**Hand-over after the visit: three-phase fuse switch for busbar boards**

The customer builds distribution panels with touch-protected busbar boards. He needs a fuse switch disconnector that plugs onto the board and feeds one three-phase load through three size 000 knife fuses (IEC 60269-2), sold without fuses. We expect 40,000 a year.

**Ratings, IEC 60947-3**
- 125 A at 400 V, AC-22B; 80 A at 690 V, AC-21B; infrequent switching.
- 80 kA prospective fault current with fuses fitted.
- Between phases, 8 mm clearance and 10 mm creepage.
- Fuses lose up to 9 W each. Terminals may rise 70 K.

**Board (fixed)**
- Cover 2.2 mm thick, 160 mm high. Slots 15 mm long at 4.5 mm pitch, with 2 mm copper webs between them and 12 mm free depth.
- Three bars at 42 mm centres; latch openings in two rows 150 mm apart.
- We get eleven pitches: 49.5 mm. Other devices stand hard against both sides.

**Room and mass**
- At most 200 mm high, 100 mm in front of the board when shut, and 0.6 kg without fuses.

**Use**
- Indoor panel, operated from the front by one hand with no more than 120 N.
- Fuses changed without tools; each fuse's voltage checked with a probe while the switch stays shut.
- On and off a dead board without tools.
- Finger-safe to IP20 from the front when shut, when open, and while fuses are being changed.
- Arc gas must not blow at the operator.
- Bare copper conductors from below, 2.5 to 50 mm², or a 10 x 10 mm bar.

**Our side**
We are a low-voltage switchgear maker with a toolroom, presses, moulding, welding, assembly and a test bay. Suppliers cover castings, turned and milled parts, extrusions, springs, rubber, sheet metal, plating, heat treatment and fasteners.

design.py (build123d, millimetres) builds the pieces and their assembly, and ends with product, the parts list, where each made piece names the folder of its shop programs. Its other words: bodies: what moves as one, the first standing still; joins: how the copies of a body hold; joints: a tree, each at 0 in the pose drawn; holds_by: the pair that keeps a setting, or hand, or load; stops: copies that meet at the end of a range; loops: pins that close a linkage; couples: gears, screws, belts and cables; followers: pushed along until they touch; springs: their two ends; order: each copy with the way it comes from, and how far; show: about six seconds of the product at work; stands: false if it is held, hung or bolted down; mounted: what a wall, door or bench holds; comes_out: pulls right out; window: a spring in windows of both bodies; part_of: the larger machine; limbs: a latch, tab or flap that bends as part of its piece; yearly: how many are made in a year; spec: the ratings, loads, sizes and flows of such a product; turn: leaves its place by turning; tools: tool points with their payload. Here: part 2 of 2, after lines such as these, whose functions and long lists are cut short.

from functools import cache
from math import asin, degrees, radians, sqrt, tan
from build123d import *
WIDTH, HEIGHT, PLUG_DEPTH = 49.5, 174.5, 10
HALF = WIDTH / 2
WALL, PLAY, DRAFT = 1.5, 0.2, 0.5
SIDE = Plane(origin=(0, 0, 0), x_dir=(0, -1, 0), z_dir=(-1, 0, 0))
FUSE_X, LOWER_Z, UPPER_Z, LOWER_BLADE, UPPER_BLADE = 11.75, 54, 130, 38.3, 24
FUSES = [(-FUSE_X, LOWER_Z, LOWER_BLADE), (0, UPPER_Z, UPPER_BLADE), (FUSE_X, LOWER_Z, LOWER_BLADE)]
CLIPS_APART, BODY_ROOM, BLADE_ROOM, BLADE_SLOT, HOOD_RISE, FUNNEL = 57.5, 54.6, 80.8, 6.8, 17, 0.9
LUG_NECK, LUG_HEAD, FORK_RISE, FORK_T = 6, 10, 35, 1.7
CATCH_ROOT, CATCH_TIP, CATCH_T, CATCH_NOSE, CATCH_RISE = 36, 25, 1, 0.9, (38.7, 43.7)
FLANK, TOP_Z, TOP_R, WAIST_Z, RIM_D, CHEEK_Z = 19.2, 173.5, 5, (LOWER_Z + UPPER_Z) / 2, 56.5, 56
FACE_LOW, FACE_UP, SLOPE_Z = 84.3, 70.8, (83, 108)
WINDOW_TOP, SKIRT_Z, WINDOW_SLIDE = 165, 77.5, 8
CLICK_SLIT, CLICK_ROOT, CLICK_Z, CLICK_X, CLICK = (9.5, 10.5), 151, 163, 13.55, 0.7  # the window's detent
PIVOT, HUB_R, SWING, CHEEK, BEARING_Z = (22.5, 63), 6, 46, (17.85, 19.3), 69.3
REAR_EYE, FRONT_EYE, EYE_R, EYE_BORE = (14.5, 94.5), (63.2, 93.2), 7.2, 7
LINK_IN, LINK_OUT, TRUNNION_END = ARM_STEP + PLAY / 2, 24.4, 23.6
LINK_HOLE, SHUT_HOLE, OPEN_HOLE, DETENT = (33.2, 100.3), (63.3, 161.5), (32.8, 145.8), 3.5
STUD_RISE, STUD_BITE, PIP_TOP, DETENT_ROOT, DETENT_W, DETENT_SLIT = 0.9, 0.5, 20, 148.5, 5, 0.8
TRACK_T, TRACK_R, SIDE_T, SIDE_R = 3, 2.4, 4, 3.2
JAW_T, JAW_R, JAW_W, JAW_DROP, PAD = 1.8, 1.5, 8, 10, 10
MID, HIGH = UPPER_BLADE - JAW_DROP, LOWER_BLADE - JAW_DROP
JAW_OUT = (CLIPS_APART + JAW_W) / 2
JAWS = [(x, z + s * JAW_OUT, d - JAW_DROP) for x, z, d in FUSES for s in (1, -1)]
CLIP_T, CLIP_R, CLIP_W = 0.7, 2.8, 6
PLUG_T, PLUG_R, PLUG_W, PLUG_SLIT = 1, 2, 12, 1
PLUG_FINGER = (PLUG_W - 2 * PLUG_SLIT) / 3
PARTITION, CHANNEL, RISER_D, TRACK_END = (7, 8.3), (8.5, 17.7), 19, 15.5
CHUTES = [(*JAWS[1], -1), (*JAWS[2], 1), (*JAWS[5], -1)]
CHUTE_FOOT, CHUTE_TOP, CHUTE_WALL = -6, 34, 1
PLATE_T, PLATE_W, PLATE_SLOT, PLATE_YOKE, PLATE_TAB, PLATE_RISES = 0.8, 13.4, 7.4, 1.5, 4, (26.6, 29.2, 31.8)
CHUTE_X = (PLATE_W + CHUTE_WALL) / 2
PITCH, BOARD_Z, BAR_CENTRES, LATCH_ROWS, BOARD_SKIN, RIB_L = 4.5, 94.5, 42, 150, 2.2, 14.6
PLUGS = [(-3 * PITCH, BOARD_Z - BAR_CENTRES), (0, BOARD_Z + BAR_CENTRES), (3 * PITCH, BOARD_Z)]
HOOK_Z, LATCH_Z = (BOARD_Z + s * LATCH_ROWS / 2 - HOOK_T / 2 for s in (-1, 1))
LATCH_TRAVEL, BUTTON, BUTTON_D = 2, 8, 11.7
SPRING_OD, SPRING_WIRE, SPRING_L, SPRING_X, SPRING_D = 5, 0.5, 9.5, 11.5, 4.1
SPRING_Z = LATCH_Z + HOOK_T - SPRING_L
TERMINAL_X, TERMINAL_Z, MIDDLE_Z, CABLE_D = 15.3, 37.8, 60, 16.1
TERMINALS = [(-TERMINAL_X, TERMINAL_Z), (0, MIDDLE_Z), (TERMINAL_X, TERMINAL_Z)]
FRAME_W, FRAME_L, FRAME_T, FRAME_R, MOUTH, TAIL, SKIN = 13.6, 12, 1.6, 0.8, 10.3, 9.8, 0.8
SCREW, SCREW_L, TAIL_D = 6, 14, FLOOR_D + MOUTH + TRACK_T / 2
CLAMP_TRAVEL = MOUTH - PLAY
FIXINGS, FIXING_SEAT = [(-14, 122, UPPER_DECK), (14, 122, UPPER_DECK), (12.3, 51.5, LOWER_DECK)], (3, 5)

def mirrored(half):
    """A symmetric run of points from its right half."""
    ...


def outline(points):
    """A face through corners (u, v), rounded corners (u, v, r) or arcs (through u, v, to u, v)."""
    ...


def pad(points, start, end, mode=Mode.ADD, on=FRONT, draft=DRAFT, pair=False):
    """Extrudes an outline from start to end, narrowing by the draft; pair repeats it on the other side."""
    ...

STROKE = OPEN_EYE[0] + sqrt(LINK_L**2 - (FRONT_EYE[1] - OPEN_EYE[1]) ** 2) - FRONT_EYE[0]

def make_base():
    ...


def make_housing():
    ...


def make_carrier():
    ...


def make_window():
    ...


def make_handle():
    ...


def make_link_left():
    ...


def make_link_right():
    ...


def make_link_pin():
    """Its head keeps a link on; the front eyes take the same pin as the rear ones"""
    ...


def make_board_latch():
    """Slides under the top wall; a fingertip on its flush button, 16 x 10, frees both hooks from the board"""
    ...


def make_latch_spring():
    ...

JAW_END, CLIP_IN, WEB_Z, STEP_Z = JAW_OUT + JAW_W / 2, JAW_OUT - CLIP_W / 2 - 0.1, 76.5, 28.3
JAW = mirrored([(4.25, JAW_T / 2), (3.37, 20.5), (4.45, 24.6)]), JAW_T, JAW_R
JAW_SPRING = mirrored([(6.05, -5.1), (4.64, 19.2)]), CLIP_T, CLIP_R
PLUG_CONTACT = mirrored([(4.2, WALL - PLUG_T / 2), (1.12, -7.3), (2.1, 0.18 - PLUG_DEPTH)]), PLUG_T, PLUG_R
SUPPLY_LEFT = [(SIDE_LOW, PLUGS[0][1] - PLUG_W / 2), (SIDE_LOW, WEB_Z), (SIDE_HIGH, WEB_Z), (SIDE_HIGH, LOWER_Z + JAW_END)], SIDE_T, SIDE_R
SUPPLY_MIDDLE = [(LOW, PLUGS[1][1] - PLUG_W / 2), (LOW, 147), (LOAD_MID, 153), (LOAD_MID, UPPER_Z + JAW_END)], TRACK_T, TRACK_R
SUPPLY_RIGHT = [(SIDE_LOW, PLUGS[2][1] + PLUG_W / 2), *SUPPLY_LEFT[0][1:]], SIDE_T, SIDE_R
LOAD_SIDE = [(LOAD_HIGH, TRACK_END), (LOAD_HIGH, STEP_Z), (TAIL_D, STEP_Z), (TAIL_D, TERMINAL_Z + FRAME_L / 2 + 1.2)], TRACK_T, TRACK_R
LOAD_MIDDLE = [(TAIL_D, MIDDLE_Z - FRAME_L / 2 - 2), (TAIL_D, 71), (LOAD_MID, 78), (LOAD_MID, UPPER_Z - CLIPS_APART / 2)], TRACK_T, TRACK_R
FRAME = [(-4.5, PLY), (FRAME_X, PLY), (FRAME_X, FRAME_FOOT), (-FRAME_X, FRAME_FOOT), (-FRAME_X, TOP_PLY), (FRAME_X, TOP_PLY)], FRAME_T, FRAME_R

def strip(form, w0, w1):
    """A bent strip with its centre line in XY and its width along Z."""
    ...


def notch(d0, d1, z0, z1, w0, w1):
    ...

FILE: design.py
def make_jaw():
    """Drawn as formed, 5 open; its spring closes it to 4.7, and the greased blade spreads it to 6 against 78 N a leaf"""
    with BuildPart() as jaw:
        strip(JAW, -JAW_W / 2, JAW_W / 2)
    return jaw.part


def make_jaw_spring():
    with BuildPart() as spring:
        strip(JAW_SPRING, -CLIP_W / 2, CLIP_W / 2)
    return spring.part


def make_plug_contact():
    """Six fingers, 1.55 open, that grip the web of 2 between two slots of a busbar"""
    with BuildPart() as plug:
        strip(PLUG_CONTACT, -PLUG_W / 2, PLUG_W / 2)
        for s in (-1, 1):
            notch(-PITCH, PITCH, -PLUG_DEPTH - 1, -3, s * PLUG_FINGER / 2, s * (PLUG_FINGER / 2 + PLUG_SLIT))
    return plug.part


def make_terminal_frame(tapped=True):
    """A folded cage whose overlapping ends are tapped together and tied by the screw"""
    with BuildPart() as frame:
        strip(FRAME, -FRAME_L / 2, FRAME_L / 2)
        if tapped:
            with BuildSketch(Plane.XZ.offset(-TAIL_D)):
                Circle(SCREW / 2)
            extrude(amount=-SCREW_L, mode=Mode.SUBTRACT)
    return frame.part


PLATE_END = BLADE_ROOM / 2 - JAW_OUT - 0.1
ARC_PLATE = mirrored([(PLATE_SLOT / 2, PLATE_END, 0.5), (PLATE_SLOT / 2, 0.2 - JAW_W / 2, 0.5), (PLATE_W / 2, 0.2 - JAW_W / 2, 0.5), (PLATE_W / 2, -PLATE_TAB / 2),
                      (PLATE_W / 2 + CHUTE_WALL, -PLATE_TAB / 2, 0.4), (PLATE_W / 2 + CHUTE_WALL, PLATE_TAB / 2, 0.4), (PLATE_W / 2, PLATE_TAB / 2),
                      (PLATE_W / 2, PLATE_END + PLATE_YOKE, 1)])


def make_arc_plate():
    """A steel horseshoe round the blade's path, which draws the arc in and splits it"""
    with BuildPart() as plate:
        pad(ARC_PLATE, -PLATE_T / 2, PLATE_T / 2, on=Plane.XY, draft=0)
    return plate.part


def make_chute_cheek():
    """Lines the hood, carries the plates by their tabs, and stands between the base and the hood's roof"""
    with BuildPart() as cheek:
        with BuildSketch():
            add(outline([(v, u) for u, v in mirrored([(2.8, CHUTE_FOOT), (2.8, 0), (JAW_W / 2, 2), (JAW_W / 2, CHUTE_TOP)])]))
            with Locations([(rise, 0) for rise in PLATE_RISES]):
                Rectangle(PLATE_T + 0.05, PLATE_TAB - 0.04, mode=Mode.SUBTRACT)
        extrude(amount=CHUTE_WALL / 2, both=True)
    return cheek.part


def side_supply(form, s):
    with BuildPart() as bar:
        strip(form, *sorted(s * w for w in CHANNEL))
        notch(MID, RIM_D, LOWER_Z + CLIP_IN, HEIGHT, s * (FUSE_X + PAD / 2 - 0.4), s * HALF)
    return bar.part


def make_supply_track_left():
    return side_supply(SUPPLY_LEFT, 1)


def make_supply_track_right():
    return side_supply(SUPPLY_RIGHT, -1)


def make_supply_track_middle():
    with BuildPart() as bar:
        strip(SUPPLY_MIDDLE, -6, 6)
        for s in (-1, 1):
            notch(0, RIM_D, UPPER_Z + CLIP_IN, HEIGHT, s * PAD / 2, s * HALF)
    return bar.part


def make_load_track_left():
    with BuildPart() as bar:
        strip(LOAD_SIDE, FUSE_X - PAD / 2, TERMINAL_X + TAIL / 2)
        notch(0, RIM_D, 0, LOWER_Z - CLIP_IN, FUSE_X + PAD / 2, HALF)
        notch(0, RISER_D, 0, HEIGHT, 0, TERMINAL_X - TAIL / 2)
    return bar.part


def make_load_track_right():
    return make_load_track_left().mirror(Plane.XY)


def make_load_track_middle():
    with BuildPart() as bar:
        strip(LOAD_MIDDLE, -6, 6)
        for s in (-1, 1):
            notch(0, RIM_D, 0, MIDDLE_Z + FRAME_L / 2 + 0.5, s * TAIL / 2, s * HALF)
            notch(0, RIM_D, UPPER_Z - JAW_END + 0.9, HEIGHT, s * PAD / 2, s * HALF)
    return bar.part


if __name__ == "__main__":
    def make_terminal_screw():
        with BuildPart() as screw:
            Cylinder(SCREW / 2, SCREW_L, align=(Align.CENTER, Align.CENTER, Align.MAX))
            chamfer(screw.edges().filter_by(GeomType.CIRCLE), 0.6)
            with BuildSketch():
                RegularPolygon(1.5, 6, major_radius=False)
            extrude(amount=-3.5, mode=Mode.SUBTRACT)
        return screw.part

    def make_housing_screw():
        with BuildPart() as screw:
            revolve(Plane.XZ * outline([(0, -9.5), (0.3, -9.5), (1.45, -7.2), (1.45, 0), (2.75, 0), (2.75, 1.4), (1.8, 2.4), (0, 2.4)]), Axis.Z)
        return screw.part

    jaw, clip, plug, frame, pin = make_jaw(), make_jaw_spring(), make_plug_contact(), make_terminal_frame(), make_link_pin()
    plate, cheek, spring = make_arc_plate(), make_chute_cheek(), make_latch_spring()
    grub, tapper, upright = make_terminal_screw(), make_housing_screw(), Rot(180, 0, 0)
    assembly = Compound(children=[
        Location() * make_base(),  # Base-1
        Location() * make_housing(),  # Housing-1
        Location() * make_carrier(),  # Carrier-1
        Location() * make_window(),  # Window-1
        Location() * make_handle(),  # Handle-1
        Location() * make_link_left(),  # Link left-1
        Location() * make_link_right(),  # Link right-1
        *[Location((s * TRUNNION_END, -d, z), (0, s * 90, 0)) * pin for d, z in (REAR_EYE, FRONT_EYE) for s in (-1, 1)],  # Link pin
        Pos(0, 0, LATCH_Z) * make_board_latch(),  # Board latch-1
        *[Pos(s * SPRING_X, -SPRING_D, SPRING_Z) * spring for s in (-1, 1)],  # Latch spring
        SIDE.location * make_supply_track_left(),  # Supply track left-1
        SIDE.location * make_supply_track_middle(),  # Supply track middle-1
        SIDE.location * make_supply_track_right(),  # Supply track right-1
        SIDE.location * make_load_track_left(),  # Load track left-1
        SIDE.location * make_load_track_middle(),  # Load track middle-1
        SIDE.location * make_load_track_right(),  # Load track right-1
        *[Pos(x, -d, z) * upright * jaw for x, z, d in JAWS],  # Jaw
        *[Pos(x, -d, z) * upright * clip for x, z, d in JAWS],  # Jaw spring
        *[Location((x, -d - rise, z), (s * 90, 0, 0)) * plate for x, z, d, s in CHUTES for rise in PLATE_RISES],  # Arc plate
        *[Pos(x + s * CHUTE_X, -d, z) * SIDE.location * cheek for x, z, d, _ in CHUTES for s in (-1, 1)],  # Chute cheek
        *[Pos(x, 0, z) * upright * plug for x, z in PLUGS],  # Plug contact
        *[Pos(x, 0, z) * upright * frame for x, z in TERMINALS],  # Terminal frame
        *[Location((x, -TAIL_D - TRACK_T / 2 - SCREW_L, z), (90, 0, 0)) * grub for x, z in TERMINALS],  # Terminal screw
        *[Location((x, -FIXING_SEAT[0], z), (-90, 0, 0)) * tapper for x, z, _ in FIXINGS],  # Housing screw
    ])


def made(names, material, finish, **more):
    return {n: {"folder": n.lower().replace(" ", "_"), "material": material, "finish": finish, **more} for n in names}


def put(names, way, travel):
    return {"put": names, "from": way, "travel": travel}


def copies(name, count):
    return [f"{name}-{i + 1}" for i in range(count)]


def at(place, x=0):
    return [x, -place[0], place[1]]


POLES, SIDES = ("left", "middle", "right"), {"left": -1, "right": 1}
TRACKS = [f"{kind} track {pole}" for pole in POLES for kind in ("Supply", "Load")]
OUT, BACK, UP, DOWN, X = [0, -1, 0], [0, 1, 0], [0, 0, 1], [0, 0, -1], [1, 0, 0]


def catch_limb(pole, x, z, d):
    s, way = -1 if x < 0 else 1, -1 if x else 1
    x, root = x + s * (LUG_HEAD / 2 + PLAY + CATCH_T / 2), z + way * (CATCH_ROOT - 0.5)
    (x0, x1), (z0, z1) = sorted((x - s * 1.5, x + s)), sorted((root, z + way * (CATCH_TIP - 0.1)))
    return {"name": f"fuse catch {pole}", "of": "Carrier-1", "at": [x, -d - CATCH_RISE[0], root], "axis": [0, -s * way, 0], "range": [0, 4.5],
            "box": [[x0, -d - CATCH_RISE[1] - PLAY, z0], [x1, -d - CATCH_RISE[0] + PLAY, z1]]}


def click_limb(side, s):
    (x0, x1), root = sorted((s * sum(CLICK_SLIT) / 2, s * (CLICK_X + 0.5))), CLICK_ROOT + 0.5
    return {"name": f"window tongue {side}", "of": "Window-1", "at": [(x0 + x1) / 2, -FACE_UP - 1, root], "axis": [0, -s, 0], "range": [0, 4],
            "box": [[x0, -FACE_UP - 2, root], [x1, -FACE_UP, WINDOW_TOP + 0.5]]}


def detent_limb(side, s):
    (d, z), w, (x0, x1) = SHUT_HOLE, (DETENT_W + DETENT_SLIT) / 2, sorted((s * (FLANK - 2.5), s * (FLANK + 1)))
    return {"name": f"detent {side}", "of": "Carrier-1", "at": [s * (FLANK - 1), -d, DETENT_ROOT], "axis": [0, -s, 0], "range": [0, 2.7],
            "box": [[x0, -d - w, DETENT_ROOT], [x1, -d + w, z + w]]}


def track_group(i):
    """Jaw and plug contact are welded on; the spring and the terminal are slid over the track's ends."""
    pole, load = i // 2 + 1, i % 2
    steps = [{"put": [f"{TRACKS[i]}-1"]}, put([f"Jaw-{i + 1}"], OUT, 10)]
    if not load:
        steps.append(put([f"Plug contact-{pole}"], BACK, 10))
    outer = load and pole != 2
    steps.append(put([f"Jaw spring-{i + 1}"], DOWN if outer else UP, 15))
    if load:
        steps += [put([f"Terminal frame-{pole}"], UP if outer else DOWN, 15), put([f"Terminal screw-{pole}"], OUT, 15)]
    return {"group": TRACKS[i], "steps": steps}


CHUTE_COPIES = [(copies("Arc plate", 9)[3 * i:3 * i + 3], copies("Chute cheek", 6)[2 * i:2 * i + 2]) for i in range(3)]


def chute_group(pole, plates, cheeks):
    return {"group": f"chute {pole}", "steps": [{"put": cheeks[:1]}, put(plates, X, 5), put(cheeks[1:], X, 5)]}


product = {
    "name": "NH000 fuse switch disconnector",
    "yearly": 40000,
    "pieces": {
        **made(["Base", "Housing", "Carrier", "Board latch", "Chute cheek"], "PA6-GF30 V0", "#cfd1cf plastic"),
        **made(["Handle", "Link left", "Link right"], "PA6-GF30 V0", "#343436 plastic"),
        **made(["Window"], "PC V0", "smoked clear"),
        **made(["Link pin"], "cold-heading steel C10C", "blackened steel"),
        **made(TRACKS, "copper ETP", "silver"),  # hard-rolled strip
        **made(["Jaw"], "copper CuCr1Zr", "silver"),  # age-hardened strip R540
        **made(["Plug contact"], "beryllium copper", "silver"),  # mill-hardened CuNi2Be strip of high conductivity
        **made(["Jaw spring"], "spring steel", "zinc steel", flexible=True),
        **made(["Latch spring"], "stainless steel 304", "stainless steel"),
        **made(["Terminal frame", "Arc plate"], "steel DC01", "zinc steel"),
        "Terminal screw": {"bought": f"ISO4026 M{SCREW}x{SCREW_L}", "finish": "zinc steel"},
        "Housing screw": {"bought": "TAPPING 2.9x9.5"},
    },
    "bodies": {
        "base": ["Base-1"], "handle": ["Handle-1", "Link pin-1", "Link pin-2"], "carrier": ["Carrier-1", "Link pin-3", "Link pin-4"],
        "window": ["Window-1"], "latch": ["Board latch-1"],
        **{f"link {side}": [f"Link {side}-1"] for side in SIDES},
        **{f"frame {i}": [f"Terminal frame-{i}"] for i in (1, 2, 3)},
        **{f"screw {i}": [f"Terminal screw-{i}"] for i in (1, 2, 3)},
    },
    "joins": [
        # Laser seams along both outer bends, laid from the sides while a gauge blade locates the contact; its leaves keep their temper
        *[[f"Jaw-{i + 1}", f"{name}-1", "weld"] for i, name in enumerate(TRACKS)],
        *[[f"Plug contact-{i + 1}", f"{name}-1", "weld"] for i, name in enumerate(TRACKS[::2])],
        *[[f"Jaw spring-{i}", f"Jaw-{i}", "clamp"] for i in range(1, 7)],
        *[[f"Link pin-{i}", "Handle-1" if i < 3 else "Carrier-1", "press"] for i in (1, 2, 3, 4)],  # knurled shanks, drawn plain
        *[[plate, cheek, "press"] for plates, cheeks in CHUTE_COPIES for plate in plates for cheek in cheeks],
        ["Housing-1", "Base-1", "snap"],  # at the lower end; three screws hold the rest
        ["Window-1", "Carrier-1", "snap"],  # its runners snap into slots and then slide
    ],
    "joints": [
        {"name": "handle", "type": "hinge", "on": "base", "moves": "handle", "at": at(PIVOT), "axis": X, "range": [0, SWING], "holds_by": ["detent left", "Handle-1"]},
        # Fully open, it is pulled straight out by the handle, whose journals leave through their gates
        {"name": "carrier", "type": "slide", "on": "base", "moves": "carrier", "at": at(FRONT_EYE), "axis": OUT, "range": [0, STROKE], "comes_out": True},
        *[{"name": f"link {side}", "type": "hinge", "on": "handle", "moves": f"link {side}", "at": at(REAR_EYE, s * LINK_IN), "axis": X} for side, s in SIDES.items()],
        {"name": "window", "type": "slide", "on": "carrier", "moves": "window", "at": [0, -FACE_LOW, LOWER_Z], "axis": UP, "range": [0, WINDOW_SLIDE],
         "holds_by": ["window tongue left", "Carrier-1"]},
        {"name": "latch", "type": "slide", "on": "base", "moves": "latch", "at": [0, -SPRING_D, LATCH_Z], "axis": DOWN, "range": [0, LATCH_TRAVEL]},
        *[{"name": f"screw {i}", "type": "hinge", "on": "base", "moves": f"screw {i}", "at": [x, -HIGH, z], "axis": BACK, "range": [0, 360 * CLAMP_TRAVEL]}
          for i, (x, z) in enumerate(TERMINALS, 1)],
        *[{"name": f"clamp {i}", "type": "slide", "on": "base", "moves": f"frame {i}", "at": [x, -TAIL_D, z], "axis": OUT, "range": [0, CLAMP_TRAVEL]}
          for i, (x, z) in enumerate(TERMINALS, 1)],
    ],
    "loops": [{"between": [f"link {side}", "carrier"], "at": at(FRONT_EYE, s * (FLANK + 1)), "axis": X} for side, s in SIDES.items()],
    "couples": [{"follows": f"clamp {i}", "drive": f"screw {i}", "ratio": 1 / 360, "between": [f"Terminal frame-{i}", f"Terminal screw-{i}"]} for i in (1, 2, 3)],
    "stops": [
        {"joint": "handle", "at": 0, "between": ["Carrier-1", "Housing-1"]},
        *[{"joint": "handle", "at": SWING, "between": ["Handle-1", f"Link {side}-1"]} for side in SIDES],
        *[{"joint": "window", "at": end, "between": ["Window-1", "Carrier-1"]} for end in (0, WINDOW_SLIDE)],
        *[{"joint": "latch", "at": end, "between": ["Board latch-1", "Base-1"]} for end in (0, LATCH_TRAVEL)],
        *[{"joint": f"clamp {i}", "at": end, "between": [f"Terminal frame-{i}", on]} for i, pole in enumerate(POLES, 1)
          for end, on in ((0, "Base-1"), (CLAMP_TRAVEL, f"Load track {pole}-1"))],
    ],
    "limbs": [*[catch_limb(pole, *fuse) for pole, fuse in zip(POLES, FUSES)], *[limb(*side) for limb in (detent_limb, click_limb) for side in SIDES.items()]],
    "followers": [{"joint": f"{name} {side}", "between": [f"{name} {side}", cam], "toward": -1} for side in SIDES
                  for name, cam in (("detent", "Handle-1"), ("window tongue", "Carrier-1"))],
    "springs": [{"copy": f"Latch spring-{i}", "from": ["base", at((SPRING_D, SPRING_Z), x)], "to": ["latch", at((SPRING_D, SPRING_Z + SPRING_L), x)]}
                for i, x in ((1, -SPRING_X), (2, SPRING_X))],
    "order": [
        {"put": ["Base-1"]},
        {"put": ["Board latch-1"], "path": [[0, 0, -LATCH_TRAVEL], [0, -30, 0]]},
        put(copies("Latch spring", 2), OUT, 20),
        *[step for i, name in enumerate(TRACKS) for step in (track_group(i), put([f"@{name}"], OUT, 80))],
        *[chute_group(pole, *names) for pole, names in zip(POLES, CHUTE_COPIES)],
        {"group": "drawer", "steps": [{"put": ["Carrier-1"]}, put(["Window-1"], OUT, 20)]},
        {"group": "front", "steps": [{"put": ["Housing-1"]}, *[put([f"@chute {pole}"], BACK, 45) for pole in POLES], put(["@drawer"], OUT, 65),
                                     {"put": ["Handle-1"], "turn": {"at": at(PIVOT), "axis": X, "angle": 14}, "path": [[0, 23, 0], [0, 0, 125]]}]},
        put(["@front"], OUT, 70),
        put(copies("Housing screw", 3), BACK, 30),
        *[put(names, [s, 0, 0], 10) for i, (side, s) in enumerate(SIDES.items(), 1) for names in ([f"Link {side}-1"], [f"Link pin-{i}", f"Link pin-{i + 2}"])],
    ],
    "show": [{"move": {"handle": SWING}, "seconds": 2}, {"move": {"handle": 0}, "seconds": 1.5},
             {"move": {"window": WINDOW_SLIDE}, "seconds": 1.2}, {"move": {"window": 0}, "seconds": 1.2}],
    "stands": False, "mounted": ["Base-1"], "part_of": "busbar board",
    "spec": {
        "size": [WIDTH, 96, HEIGHT], "grams": 520, "volts": 690, "amps": 125, "hz": 50, "ka": 80, "bil_kv": 6, "watts_lost": 35, "cooling": "AN", "ip": 20,
        # The bays are size 000: blades, clips and lugs as size 00, but a body only 21 wide and 8 under the blade
        "mates": [*[["Housing-1", "NH00 base", [x, -d, z], UP] for x, z, d in FUSES], ["Base-1", "busbar board, pitch 4.5"]],
        "swap": {"pull": OUT, "grip": "Housing-1", "release": "latch", "live": False, "tools": False},
        "work": [{"drive": "handle", "by": "hand", "out": "carrier", "travel": 25, "newtons": 300}],
    },
}
